We keep getting the same request from mid-sized warehouses. They want pallets moved and stacked without a driver at night, but by day a person must still be able to step on and drive the same machine when something is in the way. So I'd like us to build a driverless pallet stacker with a place for a rider. Plan for about 150 a year. It's a mid-priced product: cost matters, but not ahead of safety.

It has to carry 1,600 kg with the load's centre 600 mm from the fork face. The pallets are the usual 800 x 1,200 mm wooden ones, taken from the narrow end. The two openings there are 227.5 mm wide and 100 mm high, either side of a 145 mm centre block. A full load must go onto a rack beam at 2.2 m, and lighter pallets of up to 1,200 kg onto one at 2.6 m. Lift at 0.1 m/s or better with the full load, and travel at 5 km/h or better. Floors are indoor concrete and fall by up to 2 % in places. The rider may weigh 130 kg.

The sites are tight. Keep it under 1,050 mm wide and 2.8 m long, and with the forks down it must pass a 2.7 m door. Some floors are weak, so stay under 1,400 kg empty, battery included. Customers have 24 V chargers and want to change a flat battery at the truck without any lifting gear. People walk around these machines all day, so it must be built to pass ISO 3691-4 for driverless trucks. How you make it and who supplies what is up to you.

**Design reasoning**

## What the brief loads

The worst load is 1,600 kg (15.7 kN) held 600 mm in front of the fork face. Fork tops must start below 100 mm and reach about 2.75 m to clear a pallet off the 2.6 m beam. The rider puts 1.3 kN on the platform. Below, x = 0 is the mast edge of the body and the drive end is at +x.

## Carrying the load inside the wheels

| Layout | At the brief's limits | Verdict |
|---|---|---|
| Counterbalanced, no legs | With the front axle 200 mm behind the fork face, 1,600 x 800 / 1,400 puts the truck's centre of mass 914 mm behind the axle just to balance; the body has only about 1,450 mm there | loses |
| Legs outside the pallet | 800 + 2 x 25 play + 2 x 127 legs = 1,104 mm | too wide |
| Legs under the forks, inside the openings | load centre 85 mm inside the load rollers' rocker pins | chosen |

Each leg stands 25 to 80 mm above the floor and each fork straddles it, with its top at 90 mm. The wheelbase is 1,360 mm. The payload bends each leg by 7.36 kN x 805 mm at the base plate's edge. Over about 62,000 mm³ of bar and cheeks that is 95 MPa, or 95 x 299 / 199 = 143 MPa on one leg with the load 100 mm off centre, so S355 leaves room for the truck's own share.

The forks pay for this layout. They are only 60 mm deep, and the two 15.9 mm side flats alone would see 7,848 N x 592 mm / 19,056 mm³ = 244 MPa. Each flat therefore turns up through the carriage plate in one piece, on a 30 mm radius, so no weld crosses that corner.

## Going high, then under a door

A single-stage mast with 2,900 mm of lift would not pass the 2.7 m door. Two stages with chains over sheaves double a 1,450 mm stroke.

- **Force:** the cylinders lift the load and carriage twice over, and the inner mast once. With about 140 kg for each of those two, that is 35.5 kN. Two 40 mm bores have 2,513 mm², so 141 bar; at 160 bar they give 40.2 kN.
- **Speed:** 9.4 l/min / 2,513 mm² = 62 mm/s, so 125 mm/s at the forks.
- **Two cylinders, not one:** one cylinder would need a 57 mm bore in the middle, where the sheaves and carriage cable run.
- **Buckling:** the chain anchor shelf also steadies the barrels. From there to the crosshead is 1,861 mm at full lift, and a 35 mm rod buckles at about 44 kN against 17.8 kN.
- **Chains:** 8.5 kN each, bought with 44 kN breaking load.
- **Mast rollers:** 15.7 kN x 738 / 520 mm, shared by two, is 11.1 kN each, or about 12 kN with the carriage.

A pressure sensor weighs the load. The pump stops above 2,500 mm of lift at 1,600 kg, falling to 1,400 kg at 2,900 mm.

## One driven, steered wheel

A 230 mm wheel drives and steers, between two sprung castors that steady the body. The traction motor stands still on the steering axis, above the wheel. If it turned with the wheel, its power cables would flex at every corner.

| Axis | Needed | Given |
|---|---|---|
| Traction | 2 % rolling drag on 2,970 kg with the rider: 583 N; on a 2 % rise 1,165 N | 5.3 Nm x 19.5 x 0.92 = 95 Nm, 826 N steady; 280 Nm, 2.4 kN peak |
| Steering | 10 kN x 0.6 x 17.5 mm = 105 Nm on the spot | about 200 Nm through 40:1 and 124:20 |
| Lift | 35.5 kN | 40.2 kN |

Rises are thus climbed on short-term torque. The gear case hangs from a four-point slewing bearing, and taper roller bearings carry the wheel shaft and layshaft. A spring-applied 20 Nm brake sits on the motor.

## A rider on a driverless truck

Steering is by motor anyway, so the tiller only sends an angle and has no link to the wheel. A gas spring stands it upright, where the truck brakes.

The platform folds by two gas springs (16.8 Nm against 12.5 Nm of weight, an estimate), so "down" means "ridden". A rider at its outer edge presses on the step beam with 1,275 x 290 / 54 = 6.8 kN.

## Seeing people

Two scanners at the mast-side corners look out at 122 mm, over legs and lowered forks. Their eyes stand 10 mm outside the foot guard and see along the flanks. A pallet carried low stands in their plane and hides people behind it; 150 mm of lift brings its underside to 140 mm. The safety controller must demand that lift for driverless travel fork first, which still has to be worked out. A third looks down from the mast. A fourth looks over the guard's 180 mm brow, its plane 189 mm high there and tilted down by 1.5°. A slotted guard would allow a lower plane, but a closed band keeps feet off the wheels.

Under that plane a contact edge stops the truck: foam 150 mm deep round the guard's nose and both corners, plugged into the fourth scanner. It has the guard's own outline, set forward, so it stays within the guard's width and the corner scanners still see along the flanks. Its give sets the starting speed. At 0.15 m/s the truck runs 45 mm in the 0.3 s allowed before the brake bites, then 0.15² / (2 x 0.6) = 19 mm at half of the 1.2 m/s² that the brake could give: 64 mm, against 70 mm of give. The safety controller therefore holds each driverless start toward the guard to 0.15 m/s for 1.5 m, which takes 10 s. Steered hard over, the nose swings 2,195 / 1,360 = 1.6 times as fast as the wheel, so the wheel is then held to 0.09 m/s and the start takes longer. From the front the edge makes a rider's step 280 mm long, so riders step up from the side, over 180 mm.

## A battery that rolls out

Twelve sealed 2 V cells (174 kg) stand right behind the mast. Lifting them out would need a hoist and a clear top, where the console stands. The box instead rolls out to the right on six rollers, and its plug is reached through the left window.

## Pieces at 150 a year

Most of the truck is cut plate, which needs no tooling. Castings and moulds are kept for shapes that plate cannot give.

| Pieces | Material | Process and what it asks |
|---|---|---|
| Chassis, carriage, forks, battery box | S355, S235; fork flats S690 | laser or plasma, bend, weld, with the fork flats preheated; few gauges |
| Mast rails | S355 channel | sawn; straightened after welding, play set by shims |
| Gear case, drive bracket | cast iron | sand cast with 1.5° draft, then milled |
| Gears | 16MnCr5, C45, 11SMnPb30 | hobbed |
| Wheel shaft, roller axles, sheaves, pins | 42CrMo4, C45 | turned; bearing seats in one chucking |
| Console, drive cover | ABS | thermoformed; drafted sides |
| Hatch lid | ABS | routed |
| Tiller head shells | PA6-GF30 | injection moulded |

Motors, brake, bevel set, bearings, castors, load rollers, cylinders, power pack, cells, controllers, scanners and the contact edge are bought.

## Cables and hoses

Hoses run under the battery floor with 85 mm inside bends. The carriage cable runs over a pulley between the sheaves, held taut by a spring. Tiller cables pass through the hollow post.

## Assembly and service

Weldments are coated first. Then come battery rollers, wheels and power pack, followed by the bench-built drive unit, mast, chains and hoses. Deck, console, tiller, covers and platform follow, then the guard with the contact edge already screwed on, and the battery last. As the drive tyre wears, 1.9 mm spacers come out above the castors and the guard moves up in its slots.

## Check against the brief

| Target | Verdict |
|---|---|
| 1,600 kg at 600 mm | to be tested: the 148 x 7.9 mm top, welded between the flats, raises the fork heels' modulus from 19,056 to 26,800 mm³, so they see 7,848 x 592 / 26,800 = 173 MPa with the load central; a load 100 mm off centre puts 173 x 295 / 195 = 262 MPa on one fork. Forks are proved at three times their load, and 3 x 173 = 519 MPa would bend S355. The flats are therefore S690, which is dearer and harder to weld; the top, nearer the neutral line, sees 3 x 87 = 261 MPa and stays S355 |
| Pallet openings | met: forks 180 mm wide, 105 to 285 mm from the middle in openings from 72.5 to 300 mm, tops at 90 mm |
| 2.2 m full, 2.6 m with 1,200 kg | met: fork tops reach 2,590 mm full and 2,990 mm at 1,400 kg |
| Lift 0.1 m/s | met by calculation: 0.125 |
| Travel 5 km/h | not shown: on the level it asks 2,250 rpm of the traction motor at 3.7 Nm, to be checked on the motor's curve at 24 V |
| 2 % floors | to be tested: a fully worn tyre lowers the guard's nose by 14.3 mm and a 2 % rise takes 685 x 0.02 = 13.7 mm there, so a lower edge at 20 mm would strike; at 32 mm it leaves 4 mm for the tyre's squash under load. The contact edge reaches farther out and sits at 37 mm. Estimated to tip at 3.6 % across with the load 100 mm off centre, which leaves 1.6 %. Above 300 mm of lift the safety controller therefore holds the truck to 0.3 m/s, which slows stacking: steered to 45°, the worst case, it pulls sideways with 0.3² / (2 x 1.36) = 0.033 m/s², as a 0.34 % slope would, and with twice that, 0.7 %, as the mast sways. A tilt test has to confirm the 1.6 %, or the limit goes down |
| Rider 130 kg | to be tested at the platform's outer edge, with 6.8 kN on the step beam |
| Width, length | met: 912 mm over the scanner fenders, 2,660 mm with the contact edge |
| 2.7 m door | met: 2,405 mm |
| Under 1,400 kg | met by estimate: 1,240 kg |
| 24 V, no lifting gear | lifting gear: met, with a roller trolley whose bed is 235 mm high. Chargers: open until the buyer says whether they have a curve for sealed cells |
| Driverless at night | not shown: the cells' capacity has to be set against a night's trips, a number to ask of the buyer |
| ISO 3691-4 | to be tested, with the stop on the contact edge; the safety functions' performance levels are still to be calculated |
| Mid price | not costed; bought parts and weldments need pricing at 150 a year before release |

I see three weak spots, and all stay open. The nose scanner's plane is high, so a person lying close to the guard is the hardest case: there only the contact edge and the slow start protect, and their stopping distance has to be measured on the truck, laden and down a 2 % fall; beyond 70 mm the starting speed must drop. On a new tyre toes find a gap of 37 mm under the contact edge and 32 mm under the guard; it needs a flexible lip, which isn't in the model yet. The head shells' mould is dear for 150 pairs a year: it must be quoted, and the buyer asked whether the price bears it.

design.py (build123d, millimetres) builds the pieces and their assembly, and ends with product, the parts list, where each made piece names the folder of its shop programs. Part 1 of 6:

FILE: design.py
"""Driverless platform stacker, 1600 kg, 24 V. x points to the drive end; x = 0 is the mast edge of the side walls."""

import math
from functools import cache

from build123d import *


X, Y, Z = Vector(1, 0, 0), Vector(0, 1, 0), Vector(0, 0, 1)
SIDES = (-1, 1)  # right, left
CUT = Mode.SUBTRACT


def both(u):
    return (-u, u)


def grid(us, vs):
    return [(u, v) for u in us for v in vs]


def polar(r, angles):
    return [(r * math.cos(math.radians(a)), r * math.sin(math.radians(a))) for a in angles]


def shifted(spots, centre):
    return [(u + centre[0], v + centre[1]) for u, v in spots]


def tan(angle):
    return math.tan(math.radians(angle))


# ---- Stock gauges, ISO 273 clearance holes, coarse pitches
T2, T3, T5, T6, T8, T10, T13, T16, T19, T32 = 1.9, 3.04, 4.76, 6.35, 7.94, 9.53, 12.7, 15.88, 19.05, 31.75
CLEAR = {3: 3.4, 4: 4.5, 5: 5.5, 6: 6.6, 8: 9, 10: 11, 12: 13.5, 16: 17.5}
PITCH = {3: 0.5, 4: 0.7, 5: 0.8, 6: 1, 8: 1.25, 10: 1.5, 12: 1.75, 16: 2}
BEND_R = {T3: 4, T5: 6, T8: 12, T16: 48}
SLIP, LOCATING, TIGHT, SNUG = 0.04, 0.2, 0.04, 0.012  # play of a running fit and of a large register; interference of a press fit and of a bearing's seat
SEAT_G6, SEAT_N7 = 0.02, 0.025  # under size: a shaft that slides into its bearing, and a bore that grips an outer ring

# ---- Chassis
HALF, BODY_LOW, BODY_TOP, FLANGE_Y = 395, 60, 850, 330
INNER = HALF - T8
WALL_EDGE = [(470, 238), (449, 580), (390, 826)]
SKIRT_X, SKIRT_TOP = WALL_EDGE[0]
SKIRT_FRONT, SKIRT_R = 645, 152
WINDOW_X, WINDOW_Z = (36, 264), (231, 805)
VENT, VENT_D = (368, 509), 40
FRONT_X, REAR_X, FLOOR_Z = 21, 260, 200  # bulkheads, and the floor under the battery's rollers
BAY_X = REAR_X + T13
GUARD_BOLTS, GUARD_LIFT = grid((62, 248), (92, 206)), 6  # slots let the guard be raised as the drive tyre wears
COVER_SCREWS = [(446, 445), (412, 700)]
COVER_VENTS, COVER_VENT_D = shifted([(0, 0), *polar(15, range(0, 360, 60))], (490, 523)), 10  # a rose of holes at the foot of each scoop
DECK_SCREWS = grid((70, 340), both(348))
HOSE_Z, CELLAR_CABLES, CELLAR_HOSES = 110, (115, 120), (-115, 120)  # ways under the battery floor
WAY_D, HOSE_WAY_D, CELLAR_WAY_D, STEP_WAY_D, LEAD_WAY_D = 28, 36, 50, 16, 20  # grommets' holes; a hose is drawn through with its nut on
LEAD_WAYS, HOUSING_NOTCH = grid((52, 82), [822]), (35, 828)  # for the battery socket's leads and the tiller housing
GAS_NOTCH = (280, 832)  # 100 cm2 at the top of the battery's room, open to the mast
GUARD_NOSE, GUARD_R, GUARD_X, GUARD_LOW, GUARD_BROW = 1120, 285, 4, 32, 180  # a worn drive tyre lowers the nose by 14.3, and a 2 % rise takes 13.7 there; the nose scanner looks over the brow
CONTACT_REACH, CONTACT_X, CONTACT_HALF, CONTACT_ZS = 150, 900, 398, (37, 172)  # the contact edge stays within the guard's width and under the nose scanner's plane
CONTACT_SCREWS, CONTACT_GLAND, CONTACT_GLAND_L = grid(both(80), (60, 150)), (-100, 132), T5 + 3
GUARD_EDGE = [(GUARD_X, 55, 8), (490, 55, 60), (590, GUARD_LOW, 60), (GUARD_NOSE + 5, GUARD_LOW), (GUARD_NOSE + 5, GUARD_BROW), (830, GUARD_BROW, 40), (750, 227, 40), (GUARD_X, 227, 8)]
WALL_PATH, FLANGE_SCREWS = [(0, BODY_LOW), (0, BODY_TOP), (FLANGE_Y - HALF, BODY_TOP)], [(x, y - HALF) for x, y in DECK_SCREWS if y > 0]
SKIRT_PATH = [(SKIRT_X, -HALF), (SKIRT_FRONT, -HALF), (SKIRT_FRONT, HALF), (SKIRT_X, HALF)]
GUARD_PATH = [(GUARD_X, -HALF - T5), (GUARD_NOSE, -HALF - T5), (GUARD_NOSE, HALF + T5), (GUARD_X, HALF + T5)]

# ---- Legs, rockers and castors
TRACK, LEG_LOW, LEG_TOP, LEG_TIP = 199, 25, 80, -1110
LEG_BAR_W, LEG_BAR_H = 95.25, 53.975
LEG_HALF = LEG_BAR_W / 2 + T16
ROCKER_X, ROCKER_Z, ROCKER_ARM, ROCKER_PIN, ROCKER_Y = -925, 53, 55, 16, 39.2
ROCKER_STOP, ROCKER_STOP_D, ROCKER_STOP_HOLE = 28, 8, 18
ROCK = 2 * math.degrees(math.asin((ROCKER_STOP_HOLE - ROCKER_STOP_D) / 4 / ROCKER_STOP))
ROLLER_D, ROLLER_W, ROLLER_SEAT, SHIM, ROLLER_AXLE_HALF = 85, 75, 23.2, 2, ROCKER_Y + 7.5
ROLLER_BEARING = (20, 47, 14)  # 6204
LEG_BAR_XS, ROCKER_AXLES = (ROCKER_X + 105, BAY_X), grid(both(ROCKER_ARM), [ROLLER_D / 2 - ROCKER_Z])
CASTOR_X, CASTOR_Y, CASTOR_D, CASTOR_W, CASTOR_TRAIL, CASTOR_TOP, CASTOR_PLATE_T = 395, 275, 150, 54, 30, 190, 10
CASTOR_PLATE, CASTOR_HOLES, CASTOR_SPACERS = (175, 140), grid(both(70), both(55)), 5  # 140 x 110 hole pattern of ISO 22883
CASTOR_ARM, CASTOR_STOP, CASTOR_STOP_D, CASTOR_STOP_HOLE = 88, 35, 8, 10  # the swinging arm and its stop pin
CASTOR_PIVOT, CASTOR_SWING = (CASTOR_TRAIL - CASTOR_ARM, CASTOR_D / 2), 4 * math.degrees(math.asin((CASTOR_STOP_HOLE - CASTOR_STOP_D) / 4 / CASTOR_STOP))
CASTOR_SPRINGS, CASTOR_SPRING_ZS, CASTOR_COIL = grid([CASTOR_TRAIL], both(51)), (88, 156), (6, 28, 7)  # wire, mean diameter, turns; 76 long when free
SHELF_Z = CASTOR_TOP + CASTOR_SPACERS * T2

# ---- Battery: 12 sealed cells in a box that is pushed out to the right through the left window
BATTERY_Z, BOX_W, BOX_H, BOX_HALF, BOX_LEAD_IN = 235, 216, 555, 374, (8, 15)
CELLS, CELL_PITCH, CELL_W, CELL_T, CELL_H, POST_X, POST_H, LINK_T = 12, 62, 158, 61, 514, 45, 15, 6  # 158 wide cells of IEC 60254-2
CELL_X = T5 + 0.1 + (CELL_W - BOX_W) / 2
LUG_REACH, LUG_D, LUG_Z, LUG_HALF, PACKING_T, PACKING_H, PACKING_NOTCH = 24, 16, 7, 13, 24, 430, (150, 265)
BATTERY = Pos(REAR_X - BOX_W / 2, 0, BATTERY_Z)
BATTERY_LOCKS, LIFTING_EYES = grid(both(345), [770]), grid(both(2 * CELL_PITCH), [BOX_H - 28])  # the front eyes open between two posts that no link joins
NICHE_X, NICHE_Y, NICHE_Z = 56, 250, 325  # the box's left rear corner is cut away round the connector, which a hand reaches from the left
CONNECTOR, CONNECTOR_AT, CONNECTOR_PINS, CONNECTOR_SCREWS, CONNECTOR_SEAT = (45, 90, 80), (300, 690), both(20), grid([0], (25, 60)), 38  # 320 A, EN 1175
BED_ROLLER_D, BED_AXLE_D, BED_PITCH = 30, 16, 144
BED_ROLLERS = grid([(k - 2.5) * BED_PITCH for k in range(6)], [BATTERY_Z - BED_ROLLER_D / 2])

# ---- Platform
HINGE_X, HINGE_Z, STEP_Y, STEP_LOW, STEP_FRONT = 700, 215, 225, 100, 765
TREAD_X, TREAD_HALF, TREAD_REACH, TREAD_TAIL, TREAD_R, MAT_T, RIM_X = -38, 220, 290, -15, 80, 4, -5
RIB_YS, RIB_DEPTH, RIB_HEEL = (-115, 0, 115), 28, 35
TREAD_BRACE = ((121, 135), (213, 215))  # from an outer rib to the rim
STEP_SHAFT_D, STEP_SHAFT_HALF = 38.1, 223.5
FINGER_HOLE, FINGER_HOLE_D = (88, 252), 28
STEP_SWITCHES, STEP_LEADS = [(680, 252), (733, 226)], grid(both(175), [82])  # one switch sees the rim folded, the other sees it down
STEP_SPRING_EAR, STEP_SPRING_FOOT, STEP_SPRING_Y, SLEEVE = (26, 20), (16, -137), RIB_YS[-1] + 14.4, (8.4, 14, 5)  # from the hinge
BEAM_PATH = [(HINGE_X + RIB_HEEL, STEP_LOW), (STEP_FRONT, STEP_LOW), (STEP_FRONT, HINGE_Z - RIB_DEPTH), (HINGE_X + RIB_HEEL, HINGE_Z - RIB_DEPTH)]
RIM_PATH = [(TREAD_HALF, 24), (TREAD_HALF, TREAD_REACH), (-TREAD_HALF, TREAD_REACH), (-TREAD_HALF, 24)]

# ---- Mast
STROKE, RAISE = 1450, 285  # the inner mast's stroke, and how far it stands raised; the forks go twice as far
RAIL_D, RAIL_W, RAIL_T, RAIL_L = 114.3, 44.45, 15.875, 2100
MAST_HALF, RAIL_STEP, INNER_SHIFT, INNER_LOW = 265, 48, 4, 90
TIE_X = FRONT_X - T13
OUTER_X = TIE_X - RAIL_D / 2
INNER_X, INNER_HALF, INNER_TOP = OUTER_X - INNER_SHIFT, MAST_HALF - RAIL_STEP, INNER_LOW + RAIL_L
CHEEK_Y = INNER_HALF - RAIL_STEP
MAST_ROLLER_ZS = (140, 660)  # on the inner mast and on the carriage: 12 kN a roller at rated load, 670 MPa on the track
MAST_ROLLER_D, MAST_ROLLER_W, STUB_D, STUB_COLLAR, STUB_SPIGOT, CAP_T, CAP_SPIGOT = 82, 24, 40, 4, 25, 2.9, 20
MAST_SHIM = 1  # behind each roller, chosen to set the side play once the welded masts are straightened and gauged
MAST_ROLLER_SEAT = STUB_COLLAR + MAST_SHIM
BOLTED_TIE_ZS, TIE_H, TIE_BOLTS = (290, 780), 100, grid(both(298), both(25))
SCREEN_TIE_Z, ANCHOR_TIE_Z, TOP_TIE_Z = 1210, 1740, 2130
ANCHOR_SHELF_Z, SHELF_SCREWS = 1760, (-80, -20, 20, 80)
SHELF_LUG_YS, SHELF_LUG, SHELF_LUG_SCREW = (-96, 0, 96), (44, 65), 50  # a second row of screws takes the chains' moment
CYLINDER_X, CYLINDER_Y, CYLINDER_D, CYLINDER_BORE, CYLINDER_L, ROD_D, PISTON_Z = -42, 104, 50.8, 40, 1920, 35, 40
SHELF_LOBE, PASSING = 36, 12  # the anchor shelf round each cylinder, and the room for the carriage bar to pass it; the cheeks pass at 10
G38, G14, PORT_DEPTH, PORT_REACH = (16.66, 1.337), (13.16, 1.337), 12, 36  # ports of ISO 1179-1; the cylinders' face each other
ELBOW, HOSE_THREAD, HOSE_NUT, HOSE_END = 24, (18, 1.5), (22, 9), 44  # 12 L fittings of ISO 8434-1: both legs; the nut's flats and thread length
HOSE_WAYS = grid(both(CYLINDER_Y - PORT_REACH - ELBOW), [HOSE_Z])
ANCHOR_STUD, ANCHOR_TOP = (-44, 58), 92  # each anchor draws up 43: together 3.4 % of the chain
SHEAVE_X, SHEAVE_Y, SHEAVE_RISE, CHAIN_R, CHAIN_D, SHEAVE_PIN, LUG_Y = -57, 50, 56, 45, 12, 25, 72
SHEAVE_Z, SHEAVE_CLIP_Y, SHEAVE_D, CHAIN_TREAD, PULLEY_BORE = INNER_TOP + T32 + SHEAVE_RISE, LUG_Y + T13 + 0.1, 100, 21, 32
SHEAVE_BEARING, SHEAVE_FACES, SHEAVE_GROOVE = (25, 62, 25.4), (-15, 19.5), (65, 2.15)  # 3305, and the groove for its DIN 472 62 circlip
KEEPER_R, KEEPER_SCREWS = SHEAVE_D / 2 + 3, grid([0], both(LUG_Y + T13 / 2))  # neither chain nor cable passes between keeper and rims
KEEPER_PATH = polar(KEEPER_R * math.hypot(1, tan(22.5)), (157.5, 112.5, 67.5, 22.5))
TRUNK_D, CLAMP_SCREW = 8, (13, TOP_TIE_Z - 25)  # the carriage cable and its clamp
POST_W, POST_LOW, POST_TOP, POST_WALL = 50.8, TOP_TIE_Z - 35, 2260, 3.175
LASER_X, LASER_SCREWS, HEAD_PLATE_X, CURTAIN_TILT, CURTAIN_RUN = 80, grid(both(25), both(36)), 160, 35, 70
SCANNER_HALF, SCANNER_EYE, SCANNER_SCREWS = 38, 88, grid([0], both(25))  # its scan plane over its foot, and the threads in the foot
MOUNT_Z, MOUNT_HALF, LEVEL_SLOT = 56, 20, 5  # its threads in back and side; one screw of each pair lies in a slot, to set pitch and roll by 3.5 degrees each way
STRAP_H, STRAP_FOOT, STRAP_SCREWS = 36, 79, (32, 68)  # a bracket stands on edge, so that no bend tips the scan plane; from its corner
CORNER_X, CORNER_Y, CORNER_SCAN_Z, SCANNER_WAY = -45, 410, 122, (315, 150)  # each eye stands 10 outside the guard and sees along the whole flank
NOSE_X, NOSE_Y, NOSE_SCAN_Z, NOSE_TILT = 816, -57, 197, 1.5  # the plane dips over the brow: 189 at the guard; 1.5 m ahead 150, and 159 laden
CORNER_BACK, NOSE_SIDE = CORNER_Y - SCANNER_HALF, NOSE_Y - SCANNER_HALF
CORNER_STRAP_Z, NOSE_STRAP_Z = (z - SCANNER_EYE + MOUNT_Z for z in (CORNER_SCAN_Z, NOSE_SCAN_Z))
FENDER_X, FENDER_Y = CORNER_X - SCANNER_HALF - 7, CORNER_Y + SCANNER_HALF + 3  # the corner bracket runs on round its scanner, under the window
SCREEN_T, SCREEN_Z = 3, (1143, 1800)
TOWER_X, TOWER_Y, TOWER_Z, TOWER_SCREWS = 70, -210, 1163, grid([0], both(20))
TOWER_BRACKET_SCREWS = grid(both(42), [SCREEN_TIE_Z])
RADIO_AT, RADIO_SCREWS = (-170, 1722), grid(both(54), [0])
SIGN_Y, SIGN_Z, SIGN_SCREWS = (-10, 290), (1530, 1800), grid((30, 240), [1712])
SCREEN_SCREWS = [(60, SCREEN_TIE_Z), (240, SCREEN_TIE_Z)]
HEIGHT_SENSOR_X, HEIGHT_SENSOR_SCREWS, LOW_SWITCH = -90, grid([0], both(36)), (0, 180)
SENSOR_PLATE_PATH = [(FRONT_X - 6, 0), (HEAD_PLATE_X, 0), *shifted(polar(CURTAIN_RUN + 42, [-CURTAIN_TILT]), (HEAD_PLATE_X, 0))]
CORNER_BRACKET_PATH = [(FRONT_X, CORNER_BACK - STRAP_FOOT), (FRONT_X, CORNER_BACK), (FENDER_X, CORNER_BACK), (FENDER_X, FENDER_Y), (CORNER_X + SCANNER_HALF, FENDER_Y)]
SCANNER_BRACKET_PATH = [(NOSE_X + MOUNT_HALF + 12, NOSE_SIDE), (STEP_FRONT, NOSE_SIDE), (STEP_FRONT, NOSE_SIDE - STRAP_FOOT)]
TOWER_BRACKET_PATH = shifted([(0, 62), (0, -T5), (82, -T5)], (FRONT_X + SCREEN_T - TOWER_X, 0))
MAST_SCREWS = [spot for z in BOLTED_TIE_ZS for spot in shifted(TIE_BOLTS, (0, z))]
FOOT_SCREWS = [(s * (CORNER_BACK - y), CORNER_STRAP_Z) for s in SIDES for y in STRAP_SCREWS]
FRONT_WAYS = [(0, HOSE_Z)] + grid(both(SCANNER_WAY[0]), SCANNER_WAY[1:])
SCREEN_TIE_SCREWS = shifted(SCREEN_SCREWS + shifted(TOWER_BRACKET_SCREWS, (TOWER_Y, 0)), (0, -SCREEN_TIE_Z))
ANCHOR_TIE_SCREWS = shifted(SIGN_SCREWS + shifted(RADIO_SCREWS, RADIO_AT), (0, -ANCHOR_TIE_Z))
SHELF_HOLES = shifted(grid(SHELF_SCREWS, [T19 / 2]) + grid(SHELF_LUG_YS, [-SHELF_LUG_SCREW]), (0, ANCHOR_SHELF_Z - ANCHOR_TIE_Z))
NOSE_SCREWS = [(NOSE_SIDE - y, NOSE_STRAP_Z) for y in STRAP_SCREWS]
SCREEN_HOLES, SCREEN_HOLE_D, SCREEN_R = shifted(SCREEN_TIE_SCREWS, (0, SCREEN_TIE_Z)) + shifted(ANCHOR_TIE_SCREWS, (0, ANCHOR_TIE_Z)), 7, 10

# ---- Carriage and forks, drawn lowered; the forks suit the 800 x 1200 pallet of EN 13698-1
FORK_FACE, FORK_L, FORK_W, FORK_Y, FORK_TOP, FORK_LOW = -240, 1150, 180, 195, 90, 30
FORK_TIP, FORK_TAPER, FORK_TAPER_ANGLE = FORK_FACE - FORK_L, 190, 14
CARRIAGE_HALF, CARRIAGE_TOP, CARRIAGE_BACK = FORK_Y + FORK_W / 2 + 8, 520, FORK_FACE + T32  # the plate stands out for the forks' fillet welds
TONGUE_X, TONGUE_HALF = -125, FORK_W / 2 - T16  # each fork's top runs through the plate and is welded on both its faces and under the cheek
HEEL_R, HEEL_PROUD, HEEL_TOP, HEEL_PLAY = 30, 8, 160, 1  # each flat turns up through the plate on a round heel, dressed smooth, so that no weld crosses its corner
HEEL_X, TAIL_X, TAIL_ZS = FORK_FACE - 250, -150, (70, 100)  # toward the heel the top lies between its flats; behind the plate their tails are welded to the tongue
CARRIAGE_WINDOW, CARRIAGE_BAR_Z, CARRIAGE_POST_D = (225, 460), 190, 28
TIP_SENSOR_X, TIP_SCREWS, PALLET_SWITCH = FORK_TIP + 30, grid([0], both(12)), (75, 106)  # the switches face the pallet's cross board, lifted or not
JUNCTION_X, JUNCTION_SCREWS, BAR_WAY_Y = -172, grid([0], both(42)), 100
JUNCTION_TOP, EYE_Z, EYE_R, EYE_WIRE = 48, 19, 14, 8  # over the carriage bar: the box's gland, and a DIN 580 M6 eye
CABLE_COIL, CABLE_SPRING_L, CABLE_GRIP = (1.4, 14.6), 130, (65, 145)  # wire, mean diameter; between the hooks' centres, 70 when free; the grip's mesh over its bail
CONDUIT_D, CONDUIT_WALL, CONDUIT_LEGS, CONDUIT_BEND, CONDUIT_R = 7.938, 1, (960, 150), 23, 25  # under each fork, for the tip sensor's lead
CONDUIT_Y, CONDUIT_Z = FORK_Y - TONGUE_HALF + CONDUIT_D / 2, FORK_TOP - T8 - CONDUIT_D / 2  # the leg runs midway between the conduit and the outer flat, 6.6 from each
FLAT_PATH = [(FORK_FACE, FORK_W / 2), (FORK_TIP + FORK_TAPER, FORK_W / 2), (FORK_TIP + 22, FORK_W / 2 - (FORK_TAPER - 22) * tan(FORK_TAPER_ANGLE))]

# ---- Drive unit, about the steering axis
DRIVE_X, WHEEL_D, WHEEL_W, WHEEL_BOLTS = 435, 230, 70, polar(33, range(0, 360, 60))
AXLE_Z = WHEEL_D / 2
GEAR_MODULE, MOTOR_TEETH, LAY_TEETH = 2, 18, 54
BEVEL_MODULE, BEVEL_TEETH, CROWN_TEETH, BEVEL_FACE, BEVEL_SHIFT, BEVEL_DEPTH, SPIRAL = 3.2, 6, 39, 20, 0.5, 0.85, 35  # contact ratio 1.0 across the teeth and 1.6 along them
LAY_Y = GEAR_MODULE * (MOTOR_TEETH + LAY_TEETH) / 2
STEER_MODULE, RING_TEETH, STEER_TEETH = 2.5, 124, 20
SENSOR_GEAR = (12, 26, 26, 20)  # face width, length, hub, height of the set screw
SENSOR_KEY, SHAFT_FLAT = (13, 16), 1  # middle and length of the gear's key; depth of the flats that drive the two hollow encoders
STEER_Y = STEER_MODULE * (RING_TEETH + STEER_TEETH) / 2
HUB_BEARING, LAY_BEARING = (35, 62, 18), (20, 42, 15)  # 32007, 32004
HUB_BEARING_YS, LAY_BEARING_ZS = (-2, 38), (186, 228)
GEAR_SHIM, SHAFT_SEAL = 1, (45, 62, 7)  # three shims, chosen at assembly, set the bevel pinion's height, its bearings' preload and the crown's backlash
SNOUT_Y, BARREL_Y, BARREL_D, COVER_REGISTER, SIDE_COVER_T = -11, 108, 164, 134, 10
SIDE_COVER_SCREWS, DRAIN_PLUG = polar(74, range(0, 360, 60)), (0, -48)
PAN_D, PAN_FLOOR, PAN_TOP, LID_REGISTER, LID_T, TOWER_TOP = 298, 246, 292, 266, 22, 250
LID_SCREWS, FILL_PLUG = polar(141, [22.5 + 45 * k for k in range(8)]), polar(124, [-30])[0]
GEAR_Z, GEAR_W, CROWN_Y = 256, 22, 98
CROWN_WASHER_D, CROWN_WASHER_T = 40, 7
SLEW_Z, SLEW_H, SLEW_STEP, SLEW_BORE, SLEW_D = PAN_TOP + LID_T, 30, 4, 100, 225
SLEW_INNER_SCREWS, SLEW_OUTER_SCREWS = polar(64, range(0, 360, 45)), polar(100, [22.5 + 45 * k for k in range(8)])
STEER_STOP_R, STEER_STOP_D, STEER_STOP_L, STEER_STOP_DEPTH, STEER_STOP_ANGLE = 122, 12, 45, 19, 100
BRACKET_LOW, BRACKET_TOP, PAD_TOP, BRACKET_FLANGE_TOP, BRACKET_FLANGE_T, CAST_DRAFT = 346, 366, 373, 480, 24, 1.5
BRACKET_BACK, BRACKET_SEAT, SLEW_SCREW_SEAT = BAY_X - DRIVE_X, 18, 363
BRACKET_SCREWS = grid(both(112), (400, 456))
MOTOR_D, MOTOR_H, MOTOR_SPIGOT, MOTOR_SCREWS = 150, 227, 100, polar(96, range(45, 360, 90))
BRAKE_H, BRAKE_SCREWS, ENCODER_H, ENCODER_SCREWS = 55, polar(56, (0, 120, 240)), 30, polar(23, (0, 180))
STEER_SPIGOT, STEER_SCREWS, ANGLE_SCREWS = 60, grid(both(35), both(35)), grid(both(40), [0])
DRIVE = Pos(DRIVE_X, 0, 0)

# ---- Tiller
TILLER_X, DECK_TOP, YOKE_TOP, TILT_Z, TILT = 322, BODY_TOP + T5, 980, 1010, 60
TILLER_BEARING, TILLER_BEARING_ZS, POST_BORE, POST_SHOULDER = (35, 62, 14), (740, 836), 16, 858.5  # 6007: 6.2 kN with 900 N on the grips
POST_COLLAR, POST_GROOVE, POST_END, POST_RELIEF, POST_FLAT_L = 42, (33, 1.6), 25, 34, 18  # groove for a DIN 471 35 circlip
HOUSING_D, HOUSING_FLANGE_D, HOUSING_FLANGE_T, FELT = 82, 114, 16, (46, 76, 5)
POST_D, SWING_COLLAR_R, SWING_STOP, SWING_STOP_XS = 76.2, 53, 20, (40, 62)  # a collar on the post meets a block of twice that angle on the deck: 75 MPa with 900 N on the grips
SWING = 80  # leaves a hand's room between the grips and the console; the controller scales it to the wheel's 90
DRIVING_TILT = (8, 52)  # outside it the tiller brakes the truck
HOUSING_SCREWS, SWING_SENSOR_SCREWS, TILT_SWITCH_SCREWS = polar(48, range(40, 321, 56)), polar(36, (90, 270)), grid(both(8), [26])
ARM_D, ARM_W, ARM_WALL, ARM_R, ARM_LOW, YOKE_GAP = 50.8, 31.75, T5, 6, 75, 10  # heights from the tilt pin
PIVOT_L, PIVOT_RING = 45, (12.2, 18, 3.5)  # the nut seats on the shoulder, 0.2 clear of the ring
GAS_LOW, GAS_TOP, NECK_SCREW_ZS = (22, -10), (-4, 180), (152, 205)
POD_LEAN, POD_L, POD_D, POD_W, POD_NOSE, HEAD_WALL, MOULD_DRAFT = 33, 176, 100, 88, 10, 3, 1.5
NECK_ROWS = [(0, 132, 0, 62, 44), (3, 195, 5, 70, 50), (15, 252, 14, 82, 62), (30, 294, 24, 93, 78), (47, 326, POD_LEAN, POD_D, POD_W)]  # x, z, lean, depth, width
HEAD = Plane((NECK_ROWS[-1][0], 0, NECK_ROWS[-1][1]), x_dir=(tan(POD_LEAN), 0, 1), z_dir=(-1, 0, tan(POD_LEAN)))  # x runs along the pod
GRIP_D, GRIP_WALL, GRIP_R, GRIP_LEGS, GRIP_SWEEP, GRIP_AT, GRIP_PIN, GRIP_PIN_Y = 28.575, 1.5, 58, (20, 43), 18, (93, -18), 5, 10
GRIP_BAR_D, GRIP_BAR_HALF, GRIP_BARS = 25.4, POD_W / 2 + GRIP_LEGS[0] - 1, shifted(grid(both(GRIP_R), [0]), GRIP_AT)
NECK_START = -HEAD.from_local_coords((0, 0, GRIP_AT[1])).X / HEAD.x_dir.X  # the steel neck runs from the arm's axis through both grip bars
NECK_END, NECK_WAY, NECK_WAY_D, ARM_TOP = 167, -2, 16, HEAD.from_local_coords((NECK_START, 0, GRIP_AT[1])).Z
HEAD_BOARD_AT, HEAD_BOARD_Y, HEAD_BOARD, HEAD_BOARD_SCREWS = (86, 12), -30, (66, 52), grid(both(28), both(21))
THROTTLE_AT, KEYS_U, KEY_WINDOW, BELLY_WINDOW = (126, 14), 112, (30, 13), (14, 10)

# ---- Drive cover and console
COVER_WALL, COVER_RIM, COVER_HALF, COVER_EDGE, COVER_DRAFT = 3.2, 392, 385, 24, 0.055
COVER_ROWS = [(200, 641, 0), (300, 638, 0), (400, 634, 0), (455, 631, 0.26), (510, 628, 0.74), (565, 625, 1), (654, 616, 1), (743, 598, 1), (832, 565, 1)]  # z, front, share of the scoop
COVER_CORNER, COVER_FLAT, COVER_CROWN, SCOOP = 150, 205, 9, 19
WELL_NUT_D, WELL_NUT_FLANGES = {5: 9.6, 6: 12.7}, (5, 3.2)
SCOOP_ROW = [(0, 0.1), (9, 0.65), (18, 0.85), (28, 0.5), (38, 0), (50, 0), (63, 0), (76, 0)]  # angle round the corner, share of the scoop
COVER_STEPS = (42, 42, 42, 25, 26, 25, 27, 27, 34, 37, 38, 48, 62, 66, 68)  # usual distances between a section's points
CONSOLE_WALL, CONSOLE_BACK, CONSOLE_HALF, CONSOLE_LEAN, CONSOLE_EDGE, DRAFT = 3, 11, 381, 10, 14, 3
CONSOLE_LOW, CONSOLE_TOP, CONSOLE_RIDGE, CONSOLE_NOSE, CONSOLE_SLOPE = 856, 1140, 52, 376, 33
NOTCH_X, NOTCH_HALF = 262, 56
LEDGE_X, LEDGE_YS, LEDGE_TOP = 388, (74, 358), 892  # the step along the foot of the nose
SLOPE = Plane((CONSOLE_RIDGE, 0, CONSOLE_TOP), x_dir=(1, 0, -tan(CONSOLE_SLOPE)), z_dir=(tan(CONSOLE_SLOPE), 0, 1))
STOP_BUTTON, CONSOLE_SCREWS, PANEL_HOLE = (152, 950), [(90, 880), (310, 880)], 22.5  # 22 mm panel devices of IEC 60947-5-1
DISPLAY_AT, DISPLAY, DISPLAY_SCREWS = (203, -243), (290, 142, 10), grid(both(120), both(50))
KEYPAD_AT, KEYPAD, KEYPAD_SCREWS = (132, -125), (145, 70, 10), grid(both(55), [0])
TERMINAL_AT, TERMINAL, TERMINAL_SCREWS = (345, 215), (150, 270, 18), grid((-55, 15), both(105))
KEY_SWITCH_AT, GROMMETS, GROMMET_HOLE, LEAD_HOLE = (255, -122), [(30, TOWER_Y), (30, -125)], 32, 16
HATCH_AT, HATCH, HATCH_LAP, HATCH_T, HATCH_GAP, HATCH_SCREWS = (117, 113), (162, 350), 24, 3, 1, grid(both(93), both(140))  # over the computer, the safety controller and the board
HANDLE_AT, HANDLE_SCREWS = (-6, 37), grid(both(47), [0])  # on the hatch lid
CHARGE_SOCKET, CHARGE_HOLE = (250, 935), 32.5  # on the left flank

# ---- Electrics. A unit is (length, width, height); it is held by a screw at each corner or at each end.
PLATE_X = BAY_X + T10
PLATE_SCREWS = [(112, 818), (372, 818), (112, 532), (372, 385)]
TRACTION_DRIVER, SMALL_DRIVER, SWITCHGEAR = (150, 190, 64), (150, 110, 64), (90, 56, 64)
TRACTION_DRIVER_AT, STEERING_DRIVER_AT, PUMP_DRIVER_AT = (287, 722), (287, 560), (287, 440)
FUSE_AT, CONTACTOR_ATS, BRANCH_AT = (155, 775), [(155, 706), (155, 640)], (155, 574)
TRACTION_STUDS, SMALL_STUDS = [(-45, -20), (-10, 39), (40, 60), (40, 25), (40, -10)], [(-45, 0), (-10, 0), (40, 35), (40, 5)]  # plus, minus, motor
FUSE_STUDS = [(22, 14), (-22, -14), (-22, 14), (0, 14), (22, -14)]  # battery, drives, control, charger, minus
BRANCH_STUDS = [(-22, 14), (22, 14), (22, -14), (0, -14)]  # bus, traction, steering, pump
GEAR_STUDS, STUD_H, SOCKET_H = grid(both(22), [0]), 20, 10
TRACTION_SOCKET, SMALL_SOCKET, COIL_SOCKET = (30, -60), (30, -32), (0, -19)
COMPUTER_SOCKETS, SAFETY_SOCKETS, CONVERTER_SOCKETS = grid(both(24), (-36, 0, 36)), grid(both(24), (-45, -15, 15, 45)), grid(both(26), [0])
IO_SOCKETS = {"computer": (-25, -32), "drives": (-8, -32), "tiller": (9, -32), "tower": (-40, 32), "supply": (-22, 32), "carriage": (-2, 32), "bottom": (39, 32)}
HEAD_SOCKETS = {"link": (-27, 0), "left": (0, -20), "right": (14, -20), "keys": (27, 0)}
COMPUTER, SAFETY_UNIT, CONVERTER = (130, 110, 60), (130, 130, 60), (130, 70, 45)
COMPUTER_AT, SAFETY_AT, IO_BOARD_AT = grid([149], (0, 125, 241))  # under the hatch
CONVERTER_AT = (-140, 620)  # on the rear bulkhead, behind the drive cover
IO_BOARD, IO_BOARD_SCREWS, STANDOFF_L, BOARD_T = (120, 90), grid(both(55), both(40)), 14, 1.6
DECK_X, DECK_TAIL, DECK_FLANGE_TOP, DECK_WAYS, DECK_WAY_D = (30, 358), (10, 300), 895, [(325, 110), (325, -130), (325, 270)], 44
PUMP_AT, PUMP_SCREWS, PUMP_AXIS = (-300, 520), grid(both(67), both(25)), 76
PUMP_FACE, PUMP_SIDE, PUMP_OUTLETS, GAUGE_PORT = PUMP_AXIS + 55, 66, grid((30, 72), [0]), (-34, -18)
TANK = ((4, 234), (-64, 56), (-280, -40))  # 6 l inside; the two cylinders take 3.64 l


# ---- Features
def at_x(x):
    """Sketch plane across x, with coordinates (y, z)."""
    return Plane.YZ.offset(x)


def at_y(y):
    """Sketch plane across y, with coordinates (x, z)."""
    return Plane.XZ.offset(-y)


def at_z(z):
    return Plane.XY.offset(z)


def outline(*corners, mode=Mode.ADD):
    """Adds a closed outline to the open sketch. A corner is (u, v) or (u, v, radius)."""
    area = sum(a[0] * b[1] - b[0] * a[1] for a, b in zip(corners, corners[1:] + corners[:1]))
    with BuildSketch() as figure:
        Polygon(*[c[:2] for c in corners[::1 if area > 0 else -1]], align=None)
        for u, v, *radius in corners:
            if radius and radius[0]:
                fillet(figure.vertices().sort_by_distance((u, v, 0))[0], radius[0])
    add(figure.sketch, mode=mode)


def oblong(us, vs, r=0, mode=Mode.ADD):
    outline((us[0], vs[0], r), (us[1], vs[0], r), (us[1], vs[1], r), (us[0], vs[1], r), mode=mode)


def mirrored(*half):
    """The corners of an outline that is symmetric about u = 0."""
    return [*half, *[(-u, *rest) for u, *rest in reversed(half)]]


def holes(spots, d):
    with Locations(*spots):
        Circle(d / 2, mode=CUT)


def strip(path, t, r):
    """Adds the section of a bent strip to the open sketch: t thick, left of the path, with inner radius r."""
    points = [Vector(*p) for p in path]
    ways = [(b - a).normalized() for a, b in zip(points, points[1:])]
    right, left = [], []
    for p, a, b in zip(points, [ways[0], *ways], [*ways, ways[-1]]):
        turn = a.cross(b).Z
        q = p + Z.cross(a + b) * (t / (1 + a.dot(b)))
        right.append((p.X, p.Y, r + t if turn > 1e-6 else r if turn < -1e-6 else 0))
        left.append((q.X, q.Y, r if turn > 1e-6 else r + t if turn < -1e-6 else 0))
    outline(*right, *reversed(left))


def block(xs, ys, zs, r=0, mode=Mode.ADD):
    """A rectangular pad or pocket; r rounds its upright edges."""
    with BuildSketch(at_z(zs[0])) as foot:
        oblong(xs, ys, r)
    extrude(foot.sketch, zs[1] - zs[0], mode=mode)


def boss(axis, spots, d, a, b, mode=Mode.ADD):
    """Round bosses along X, Y or Z, from a to b."""
    with BuildSketch(at_x(a) if axis == X else at_y(a) if axis == Y else at_z(a)) as rounds:
        with Locations(*spots):
            Circle(d / 2)
    extrude(rounds.sketch, abs(b - a), dir=axis * math.copysign(1, b - a), mode=mode)


def bore(axis, spots, d, a, b):
    boss(axis, spots, d, a, b, CUT)


def turned(*profile, place=Location(), mode=Mode.ADD):
    """Revolves corners (diameter, z) or (diameter, z, chamfer) about the z axis of place."""
    with BuildSketch(Plane.XZ) as half:
        Polygon(*[(d / 2, z) for d, z, *_ in profile], align=None)
        for d, z, *edge in profile:
            if edge:
                chamfer(half.vertices().sort_by_distance((d / 2, z, 0))[0], edge[0])
    revolve(place * half.sketch, Axis(place), mode=mode)


def seat(point, outward):
    """The place of a screw, bush or hole whose z axis looks outward."""
    return Plane(point, z_dir=outward).location


def seats(outward, level, spots):
    """Places on the plane across X, Y or Z at that level, all looking outward."""
    return [seat((level, u, v) if outward.X else (u, level, v) if outward.Y else (u, v, level), outward) for u, v in spots]


def blind(places, size, depth):
    """Tapped blind holes: the thread, then the tap drill and its point."""
    core, end = round(size - PITCH[size] + 0.001, 1), depth + 3 * PITCH[size]
    for place in places:
        turned((0, 0), (size, 0), (size, -depth), (core, -depth), (core, -end), (0, -end - 0.3 * core), place=place, mode=CUT)


def countersink(places, size):
    """Seats for ISO 10642 heads."""
    for place in places:
        turned((0, 0), (2.24 * size, 0), (0, -1.12 * size), place=place, mode=CUT)


def drilled(places, d, depth, mode=CUT):
    for place in places:
        turned((0, 1), (d, 1), (d, -depth), (0, -depth), place=place, mode=mode)


def involute(module, teeth):
    """Adds a 20 degree spur gear to the open sketch, with a tooth on +x and a tenth of the module as backlash in a pair."""
    pitch = module * teeth / 2
    base, root, tip = pitch * math.cos(math.radians(20)), pitch - 1.25 * module, pitch + module
    roll = lambda r: math.tan(math.acos(base / r)) - math.acos(base / r)
    half = lambda r: math.degrees((math.pi / 2 - 0.05) * module / 2 / pitch + roll(pitch) - roll(max(r, base)))
    start, step = max(base, root), 360 / teeth
    at = lambda r, side, ahead=0: polar(r, [ahead * step + side * half(r)])[0]
    with BuildLine() as tooth:
        for side in SIDES:
            ThreePointArc(at(start, side), at((start + tip) / 2, side), at(tip, side))
            if root < start:
                Line(at(root, side), at(start, side))
        Line(at(tip, -1), at(tip, 1))
        Line(at(root, 1), at(root, -1, 1))
    add(Face(Wire([edge.rotate(Axis.Z, k * step) for k in range(teeth) for edge in tooth.edges()])))


BEVEL_R = BEVEL_MODULE * math.hypot(BEVEL_TEETH, CROWN_TEETH) / 2


def bevel_cones(teeth, shift):
    """Root, pitch and tip angles of a gear of the bevel set, in radians."""
    pitch = math.asin(BEVEL_MODULE * teeth / 2 / BEVEL_R)
    return [pitch + math.atan(BEVEL_MODULE * height / BEVEL_R) for height in (shift - BEVEL_DEPTH - 0.2, 0, shift + BEVEL_DEPTH)]


def bevel_root(teeth, shift, apex):
    """The corners (diameter, z) of the root cone at the toe and at the heel."""
    root, pitch, _ = bevel_cones(teeth, shift)
    return [(2 * r * math.sin(root), apex + r * math.cos(root)) for r in ((BEVEL_R - face) / math.cos(pitch - root) for face in (BEVEL_FACE, 0))]


def bevel_teeth(teeth, shift, apex, first, hand):
    """Adds 20 degree spiral bevel teeth that point to the apex on z; the middle of the first stands at that angle from +x."""
    root, pitch, tip = bevel_cones(teeth, shift)
    pressure = math.atan(tan(20) / math.cos(math.radians(SPIRAL)))
    base, middle = math.asin(math.sin(pitch) * math.cos(pressure)), Z.rotate(Axis.Y, math.degrees(pitch))
    roll = lambda a: math.acos(math.cos(a) / math.cos(base)) / math.sin(base) - math.acos(min(math.tan(base) / math.tan(a), 1))
    half = lambda a: math.degrees((math.pi / 2 + 2 * shift * math.tan(pressure) - 0.04) / teeth + roll(pitch) - roll(max(a, base)))
    twist = lambda ratio: hand * math.degrees(tan(SPIRAL) * math.log(ratio) / math.sin(pitch))

    def corner(a, side):
        """On the plane across the tooth at a cone distance of 1."""
        point = middle
        for _ in range(4):
            ray = Z.rotate(Axis.Y, math.degrees(a)).rotate(Axis.Z, side * half(a) + twist(point.length))
            point = ray / ray.dot(middle)
        return point

    foot, start, sections = root - 0.01, max(base, root), []
    for r in (BEVEL_R - 0.3 - (BEVEL_FACE - 0.6) * k / 6 for k in range(7)):
        at = lambda a, side: (corner(a, side) * r).rotate(Axis.Z, twist(r / (BEVEL_R - BEVEL_FACE / 2)))
        flanks = [Edge.make_spline([at(start + (tip - start) * (k / 5) ** 2, side) for k in range(6)]) for side in SIDES]
        lands = [(at(tip, -1), at(tip, 1)), (at(foot, -1), at(foot, 1)), *[(at(foot, side), at(start, side)) for side in SIDES]]
        sections.append(Face(Wire(flanks + [Edge.make_line(*ends) for ends in lands])))
    with BuildPart(mode=Mode.PRIVATE) as tooth:
        loft(sections)
    with Locations((0, 0, apex)), PolarLocations(0, teeth, first):
        add(tooth.part)


KEYS = {10: (3, 3, 1.8, 1.4), 14: (5, 5, 3, 2.3), 20: (6, 6, 3.5, 2.8), 30: (8, 7, 4, 3.3)}  # DIN 6885 by shaft: width, height, depth in shaft and in hub


def keyway(d, zs, side=1):
    width, _, _, depth = KEYS[d]
    block((0, side * (d / 2 + depth)), both(width / 2), zs, mode=CUT)


def keyseat(d, z, length, side=1):
    width, height, depth, _ = KEYS[d]
    with BuildSketch(at_x(side * (d / 2 - depth))) as slot:
        with Locations((0, z)):
            SlotOverall(length, width, rotation=90)
    extrude(slot.sketch, side * height, mode=CUT)


# ---- Standard parts
CAP_HEAD = {3: 5.5, 4: 7, 5: 8.5, 6: 10, 8: 13, 10: 16, 12: 18}
BUTTON_HEAD = {3: 5.7, 4: 7.6, 5: 9.5, 6: 10.5, 8: 14, 10: 17.5}
HEXAGON = {10: (16, 6.4), 12: (18, 7.5), 16: (24, 14.8)}  # across flats; height of the bolt's head, or of the M16 nut
SOCKET = {3: 2.5, 4: 3, 5: 4, 6: 5, 8: 6, 10: 8, 12: 10}


def hexagon(flats, z0, z1, mode=Mode.ADD):
    with BuildSketch(at_z(z0)) as section:
        RegularPolygon(flats / 2, 6, major_radius=False)
    extrude(section.sketch, z1 - z0, mode=mode)


@cache
def cap_screw(d, length):
    with BuildPart() as screw:
        turned((0, -length), (d, -length, 0.1 * d), (d, 0), (CAP_HEAD[d], 0), (CAP_HEAD[d], d, 0.08 * d), (0, d))
        hexagon(SOCKET[d], 0.45 * d, d, CUT)
    return screw.part


@cache
def button_screw(d, length):
    head, height = BUTTON_HEAD[d], 0.55 * d
    with BuildPart() as screw:
        turned((0, -length), (d, -length, 0.1 * d), (d, 0), (head, 0), (head, 0.15 * height), (0.85 * head, 0.5 * height), (0.45 * head, height), (0, height))
        hexagon(0.6 * d, 0.4 * height, height, CUT)
    return screw.part


@cache
def sunk_screw(d, length):
    with BuildPart() as screw:
        turned((0, -length), (d, -length, 0.1 * d), (d, -0.62 * d), (2.24 * d, 0), (0, 0))
        hexagon(0.6 * d, -0.44 * d, 0, CUT)
    return screw.part


@cache
def hex_bolt(d, length):
    with BuildPart() as bolt:
        turned((0, -length), (d, -length, 0.6), (d, 0), (0, 0))
        hexagon(HEXAGON[d][0], 0, HEXAGON[d][1])
    return bolt.part


@cache
def set_screw(d, length):
    with BuildPart() as screw:
        turned((0, -length), (d, -length, 0.15 * d), (d, 0), (0, 0))
        hexagon(d / 2, -d / 2, 0, CUT)
    return screw.part


@cache
def screw_plug():
    """DIN 908 M10 x 1."""
    with BuildPart() as plug:
        turned((0, -8), (10, -8, 0.6), (10, 0), (14, 0), (14, 3, 0.4), (0, 3))
        hexagon(5, -2, 3, CUT)
    return plug.part


def breather_plug():
    """M10 x 1, with a dipstick that ends at the lowest oil level."""
    with BuildPart() as plug:
        turned((0, GEAR_Z - SLEW_Z), (3, GEAR_Z - SLEW_Z), (3, -8), (10, -8, 0.6), (10, 0), (14, 0), (14, 10, 1), (0, 10))
        hexagon(5, 6, 10, CUT)
        bore(X, [(0, 3.5)], 2, -7, 7)
    return plug.part


@cache
def tapping_screw(length):
    with BuildPart() as screw:
        turned((0, -length), (0.6, -length), (2.9, 2.3 - length), (2.9, 0), (5.5, 0), (5.5, 2.4, 0.9), (0, 2.4))
    return screw.part


@cache
def shoulder_screw(d, length, thread, thread_length, head):
    """ISO 7379."""
    with BuildPart() as screw:
        turned((0, -length - thread_length), (thread, -length - thread_length, 1), (thread, -length), (d - SLIP, -length), (d - SLIP, 0), (head, 0), (head, 0.7 * d, 1), (0, 0.7 * d))
        hexagon(d / 2, 0.3 * d, 0.7 * d, CUT)
    return screw.part


@cache
def nut(d, flats, height):
    with BuildPart() as part:
        hexagon(flats, 0, height)
        bore(Z, [(0, 0)], d, 0, height)
    return part.part


@cache
def ring(inside, outside, width):
    """A washer, shim, seal, standoff or bearing ring, standing on z = 0."""
    with BuildPart() as part:
        turned((inside, 0), (outside, 0), (outside, width), (inside, width))
    return part.part


def sensor_hub(shaft):
    """The hollow shaft of an encoder, about its set screw, which lies on +x, in the flat of its D bore."""
    with BuildPart() as hub:
        boss(Z, [(0, 0)], shaft + 10, -7, 7)
        with BuildSketch():
            Circle((shaft + SLIP) / 2)
            oblong(((shaft + SLIP) / 2 - SHAFT_FLAT, shaft), both(shaft), mode=CUT)
        extrude(amount=7, both=True, mode=CUT)
        bore(X, [(0, 0)], 3, 0, shaft)
    return hub.part


def inner_ring(d, outside, width):
    return ring(d, round(d + 0.32 * (outside - d), 1), width)


def outer_ring(d, outside, width):
    return ring(round(d + 0.32 * (outside - d), 1) + 0.1, outside, width)


@cache
def circlip(inside, outside, t):
    with BuildPart() as clip:
        turned((inside, 0), (outside, 0), (outside, t), (inside, t))
        block((0, outside), both(inside / 8), (0, t), mode=CUT)
    return clip.part


@cache
def dowel(d, length):
    with BuildPart() as pin:
        turned((0, 0), (d, 0, d / 10), (d, length, d / 10), (0, length))
    return pin.part


@cache
def flanged_bush(d, length):
    """ISO 3547 wrapped bush; its flange stands on z = 0."""
    with BuildPart() as bush:
        turned((d, 1 - length), (d + 2, 1 - length), (d + 2, 0), (d + 8, 0), (d + 8, 1), (d, 1))
    return bush.part


@cache
def key(d, length):
    """The key for a shaft of diameter d along z."""
    width, height, depth, _ = KEYS[d]
    with BuildPart() as part:
        with BuildSketch(at_x(d / 2 - depth)):
            SlotOverall(length, width + SNUG, rotation=90)
        extrude(amount=height)
    return part.part


@cache
def barrel_switch(d, length):
    """A threaded proximity switch; its face is at z = 0."""
    with BuildPart() as switch:
        turned((0, 0), (d, 0, 0.5), (d, length - 8), (d - 3, length - 8), (d - 3, length), (0, length))
    return switch.part


@cache
def grommet(hole, wall, way):
    """Its groove lies from z = -wall to 0."""
    with BuildPart() as part:
        turned((way, -wall - 2), (hole + 3, -wall - 2), (hole + 3, -wall), (hole, -wall), (hole, 0), (hole + 7, 0), (hole + 7, 3, 1.5), (way, 3))
    return part.part


def gas_spring(d, tube, length, rod, pin, width):
    """A gas spring between its eyes, whose rod starts at z = 0."""
    with BuildPart() as spring:
        turned((0, 4), (d, 4), (d, rod), (tube, rod, 1), (tube, length - 12, 1), (d, length - 12), (d, length - 4), (0, length - 4))
        boss(Y, [(0, 0), (0, length)], pin + 7, -width / 2, width / 2)
        bore(Y, [(0, 0), (0, length)], pin + 0.1, -width / 2, width / 2)
    return spring.part

def make_stud_elbow():  # z looks out of the port, and the hose's leg lies on +x
    with BuildPart() as elbow:
        turned((0, -PORT_DEPTH), (G38[0], -PORT_DEPTH, 1), (G38[0], ELBOW), (0, ELBOW))
        hexagon(HOSE_NUT[0], 0, 8)
        block(both(9.5), both(9.5), (ELBOW - 9.5, ELBOW + 9.5))
        boss(X, [(0, ELBOW)], HOSE_THREAD[0], 0, ELBOW)
    return elbow.part


def make_hose_end():  # swivel nut and crimped ferrule; its cone seats at z = 0
    flats, thread = HOSE_NUT
    with BuildPart() as end:
        hexagon(flats, -thread, 8)
        turned((0, 8), (12, 8), (12, 14), (20, 14, 1), (20, HOSE_END, 1), (0, HOSE_END))
        bore(Z, [(0, 0)], HOSE_THREAD[0], -thread, 0)
    return end.part


# ---- Chassis
def make_side_wall_left():
    with BuildPart() as wall:
        with BuildSketch(at_x(0)):
            strip(WALL_PATH, T8, BEND_R[T8])
        extrude(amount=SKIRT_X)
        with BuildSketch(at_y(0)):
            with BuildLine():
                Polyline(WALL_EDGE[-1], (WALL_EDGE[-1][0], BODY_TOP), (0, BODY_TOP), (0, BODY_LOW), (SKIRT_X, BODY_LOW), WALL_EDGE[0])
                ThreePointArc(*WALL_EDGE)
            make_face()
            (x0, x1), (z0, z1) = WINDOW_X, WINDOW_Z
            outline((x0, z0, 4), (x1, z0, 4), (x1, z1, 16), (x0, z1, 16), mode=CUT)
            holes([VENT], VENT_D)
            holes(GUARD_BOLTS, 8)
            holes(COVER_SCREWS, 8)
        extrude(amount=HALF, mode=Mode.INTERSECT)
        bore(Z, FLANGE_SCREWS, 6, BODY_TOP - T8, BODY_TOP)
    return wall.part


def make_side_wall_right():
    with BuildPart() as wall:
        add(mirror(make_side_wall_left(), Plane.XZ, mode=Mode.PRIVATE))
    return wall.part


def bulkhead_outline():
    ledge = BODY_TOP - T8
    outline(*mirrored((INNER, LEG_TOP), (INNER, ledge - 14), (INNER - 14, ledge), (FLANGE_Y - 1, ledge), (FLANGE_Y - 1, BODY_TOP)))


def make_front_bulkhead():
    with BuildPart() as plate:
        with BuildSketch(at_x(0)):
            bulkhead_outline()
            oblong(both(GAS_NOTCH[0]), (GAS_NOTCH[1], BODY_TOP + 20), 6, CUT)
            holes(MAST_SCREWS + BATTERY_LOCKS + [LOW_SWITCH], 12)
            holes(BED_ROLLERS, CLEAR[10])
            holes(FOOT_SCREWS, 6)
            holes(FRONT_WAYS, WAY_D)
            holes(HOSE_WAYS, HOSE_WAY_D)
        extrude(amount=T19)
    return plate.part


def make_rear_bulkhead():
    with BuildPart() as plate:
        with BuildSketch(at_x(0)):
            bulkhead_outline()
            oblong(both(HOUSING_NOTCH[0]), (HOUSING_NOTCH[1], BODY_TOP + 20), 6, CUT)
            holes(BRACKET_SCREWS, 12)
            holes(BED_ROLLERS, 10)
            holes(shifted(PUMP_SCREWS, PUMP_AT), 8)
            holes(PLATE_SCREWS + shifted(CONNECTOR_SCREWS, CONNECTOR_AT), 6)
            holes(CONVERTER_SCREWS, 5)
            holes([CELLAR_CABLES, CELLAR_HOSES], CELLAR_WAY_D)
            holes(LEAD_WAYS, LEAD_WAY_D)
        extrude(amount=T13)
    return plate.part


def make_battery_stop():  # across the left window: against it the lock screws meet their holes
    with BuildPart() as bar:
        block((FRONT_X + T19, REAR_X), (0, T13), (10, 70))
    return bar.part


def make_tiller_stay():  # holds the foot of the tiller housing
    with BuildPart() as stay:
        with BuildSketch():
            outline((BAY_X - TILLER_X, -64), (54, -50, 36), (54, 50, 36), (BAY_X - TILLER_X, 64))
            holes([(0, 0)], HOUSING_D + 0.6)
        extrude(amount=T10)
    return stay.part


def make_battery_floor():
    with BuildPart() as plate:
        block((FRONT_X + T19, REAR_X), both(INNER), (-T8, 0))
    return plate.part


def make_base_plate():
    with BuildPart() as plate:
        block((HEIGHT_SENSOR_X - 30, BAY_X), both(TRACK - LEG_HALF), (-T32, 0))
        bore(Z, grid([CYLINDER_X], both(CYLINDER_Y)), CLEAR[12], -T32, 0)
        blind(seats(Z, 0, shifted(HEIGHT_SENSOR_SCREWS, (HEIGHT_SENSOR_X, 0))), 5, 10)
    return plate.part


def make_skirt():
    with BuildPart() as skirt:
        with BuildSketch(at_z(BODY_LOW)):
            strip(SKIRT_PATH, T8, SKIRT_R)
        extrude(amount=SKIRT_TOP - BODY_LOW)
        bore(X, STEP_LEADS, STEP_WAY_D, SKIRT_FRONT - T8, SKIRT_FRONT)  # the leads of the nose scanner and the platform switches
    return skirt.part


def make_castor_shelf():
    with BuildPart() as shelf:
        with BuildSketch():
            back, front, edge = BAY_X - CASTOR_X, CASTOR_PLATE[0] / 2 + 2, INNER - CASTOR_Y
            outline((back, -110), (40, -110, 30), (front, -75, 20), (front, edge), (back, edge))
            holes(CASTOR_HOLES, 12)
        extrude(amount=T13 / 2, both=True)
    return shelf.part


def make_guard():
    with BuildPart() as band:
        with BuildSketch():
            strip(GUARD_PATH, T5, GUARD_R)
        extrude(amount=SKIRT_TOP)
        with BuildSketch(at_y(0)):
            outline(*GUARD_EDGE)
            with Locations(*shifted(GUARD_BOLTS, (0, -GUARD_LIFT / 2))):
                SlotCenterToCenter(GUARD_LIFT, CLEAR[8], rotation=90, mode=CUT)
        extrude(amount=2 * HALF, both=True, mode=Mode.INTERSECT)
        bore(X, CONTACT_SCREWS, CLEAR[6], GUARD_NOSE - T5, GUARD_NOSE)
        bore(X, [CONTACT_GLAND], 11, GUARD_NOSE - T5, GUARD_NOSE)
    return band.part


def make_contact_edge():  # the guard's own nose, set forward, so that it gives as far at the corners
    r, (low, high) = GUARD_R + T5, CONTACT_ZS
    with BuildPart() as edge:
        with BuildSketch(at_z(low)):
            for x, nose, half, mode in ((CONTACT_X, GUARD_NOSE + CONTACT_REACH, CONTACT_HALF, Mode.ADD), (0, GUARD_NOSE, HALF + T5, CUT)):
                outline((x, -half), (nose, -half, r), (nose, half, r), (x, half), mode=mode)
        extrude(amount=high - low)
        boss(X, [CONTACT_GLAND], 10, GUARD_NOSE, GUARD_NOSE - CONTACT_GLAND_L)
        bore(X, CONTACT_SCREWS, 6, GUARD_NOSE, GUARD_NOSE + 10)
    return edge.part


def make_vent_plug():
    with BuildPart() as plug:
        turned((VENT_D - 3, -T8 - 3), (VENT_D - 1, -T8 - 3), (VENT_D + 0.8, -T8 - 0.1), (VENT_D - 0.4, -T8 - 0.1), (VENT_D - 0.4, 0), (VENT_D + 8, 0), (VENT_D + 8, 2, 1), (0, 2), (0, 0), (VENT_D - 3, 0))
        with Locations((0, 0, -T8 - 3)), PolarLocations(0, 4, angular_range=180):
            Box(VENT_D + 2, 4, 2 * T8 + 4, mode=CUT)  # leaves eight springy legs
        for y in (-9, -3, 3, 9):
            block(both(13), (y - 1.5, y + 1.5), (0, 2), 1, CUT)
    return plug.part


# ---- Legs and wheels
def make_leg_bar():
    with BuildPart() as bar:
        block(LEG_BAR_XS, both(LEG_BAR_W / 2), (LEG_TOP - LEG_BAR_H, LEG_TOP))
    return bar.part


def make_leg_cheek():
    with BuildPart() as cheek:
        with BuildSketch(at_y(0)):
            outline((BAY_X, LEG_LOW), (BAY_X, LEG_TOP), (LEG_TIP + 30, LEG_TOP, 10), (LEG_TIP + 30, 50, 8), (LEG_TIP + 90, LEG_LOW, 40))
            holes([(ROCKER_X, ROCKER_Z)], ROCKER_PIN)
            holes([(ROCKER_X + ROCKER_STOP, ROCKER_Z)], ROCKER_STOP_D)
        extrude(amount=T16 / 2, both=True)
        bore(Z, [(ROCKER_X, 0)], 6, ROCKER_Z, LEG_TOP)  # set screw on the rocker pin
    return cheek.part


def make_leg_nose():
    with BuildPart() as nose:
        with BuildSketch():
            back, half = ROCKER_X - 105 - LEG_TIP, LEG_BAR_W / 2
            outline((back, -half), (back, half), (28, half), (0, 24, 20), (0, -24, 20), (28, -half))
        extrude(amount=T19)
    return nose.part


def make_rocker_plate():
    drop = ROCKER_AXLES[0][1]
    with BuildPart() as plate:
        with BuildSketch(at_y(0)):
            outline(*mirrored((ROCKER_ARM + 20, drop - 20, 18), (ROCKER_ARM + 20, drop + 18, 16), (25, 20, 30)))
            holes([(0, 0), *ROCKER_AXLES], ROCKER_PIN)
            holes([(ROCKER_STOP, 0)], ROCKER_STOP_HOLE)
        extrude(amount=T8 / 2, both=True)
    return plate.part


def make_rocker_pin():
    with BuildPart() as pin:
        turned((0, -LEG_HALF), (ROCKER_PIN - SLIP, -LEG_HALF, 1), (ROCKER_PIN - SLIP, LEG_HALF, 1), (0, LEG_HALF))
    return pin.part


def make_roller_axle():
    end, d, seat_d = ROLLER_AXLE_HALF, ROCKER_PIN + TIGHT, ROLLER_BEARING[0] + SNUG
    with BuildPart() as axle:
        turned((0, -end), (d, -end, 0.8), (d, -ROCKER_Y), (seat_d, -ROCKER_Y, 0.5), (seat_d, ROCKER_Y, 0.5), (d, ROCKER_Y), (d, end, 0.8), (0, end))
    return axle.part


def make_load_roller():
    end, seat_d = ROLLER_W / 2, ROLLER_BEARING[1] - SNUG
    with BuildPart() as roller:
        turned((seat_d, -end, 0.5), (ROLLER_D, -end, 2), (ROLLER_D, end, 2), (seat_d, end, 0.5), (seat_d, ROLLER_SEAT), (41, ROLLER_SEAT), (41, -ROLLER_SEAT), (seat_d, -ROLLER_SEAT))
    return roller.part


def make_castor_spacer():  # one comes out for each 2 of wear on the drive tyre; the screws go in from below, so only their tips move, over the shelf
    with BuildPart() as plate:
        with BuildSketch():
            RectangleRounded(*CASTOR_PLATE, 12)
            holes(CASTOR_HOLES, CLEAR[12])
        extrude(amount=T2)
    return plate.part


def make_castor_plate():
    with BuildPart() as plate:
        block(both(CASTOR_PLATE[0] / 2), both(CASTOR_PLATE[1] / 2), (CASTOR_TOP - CASTOR_PLATE_T, CASTOR_TOP), 12)
        bore(Z, CASTOR_HOLES, CLEAR[12], CASTOR_TOP - CASTOR_PLATE_T, CASTOR_TOP)
        turned((0, 164), (44, 164), (44, 170), (30, 170), (30, CASTOR_TOP), (0, CASTOR_TOP))
    return plate.part
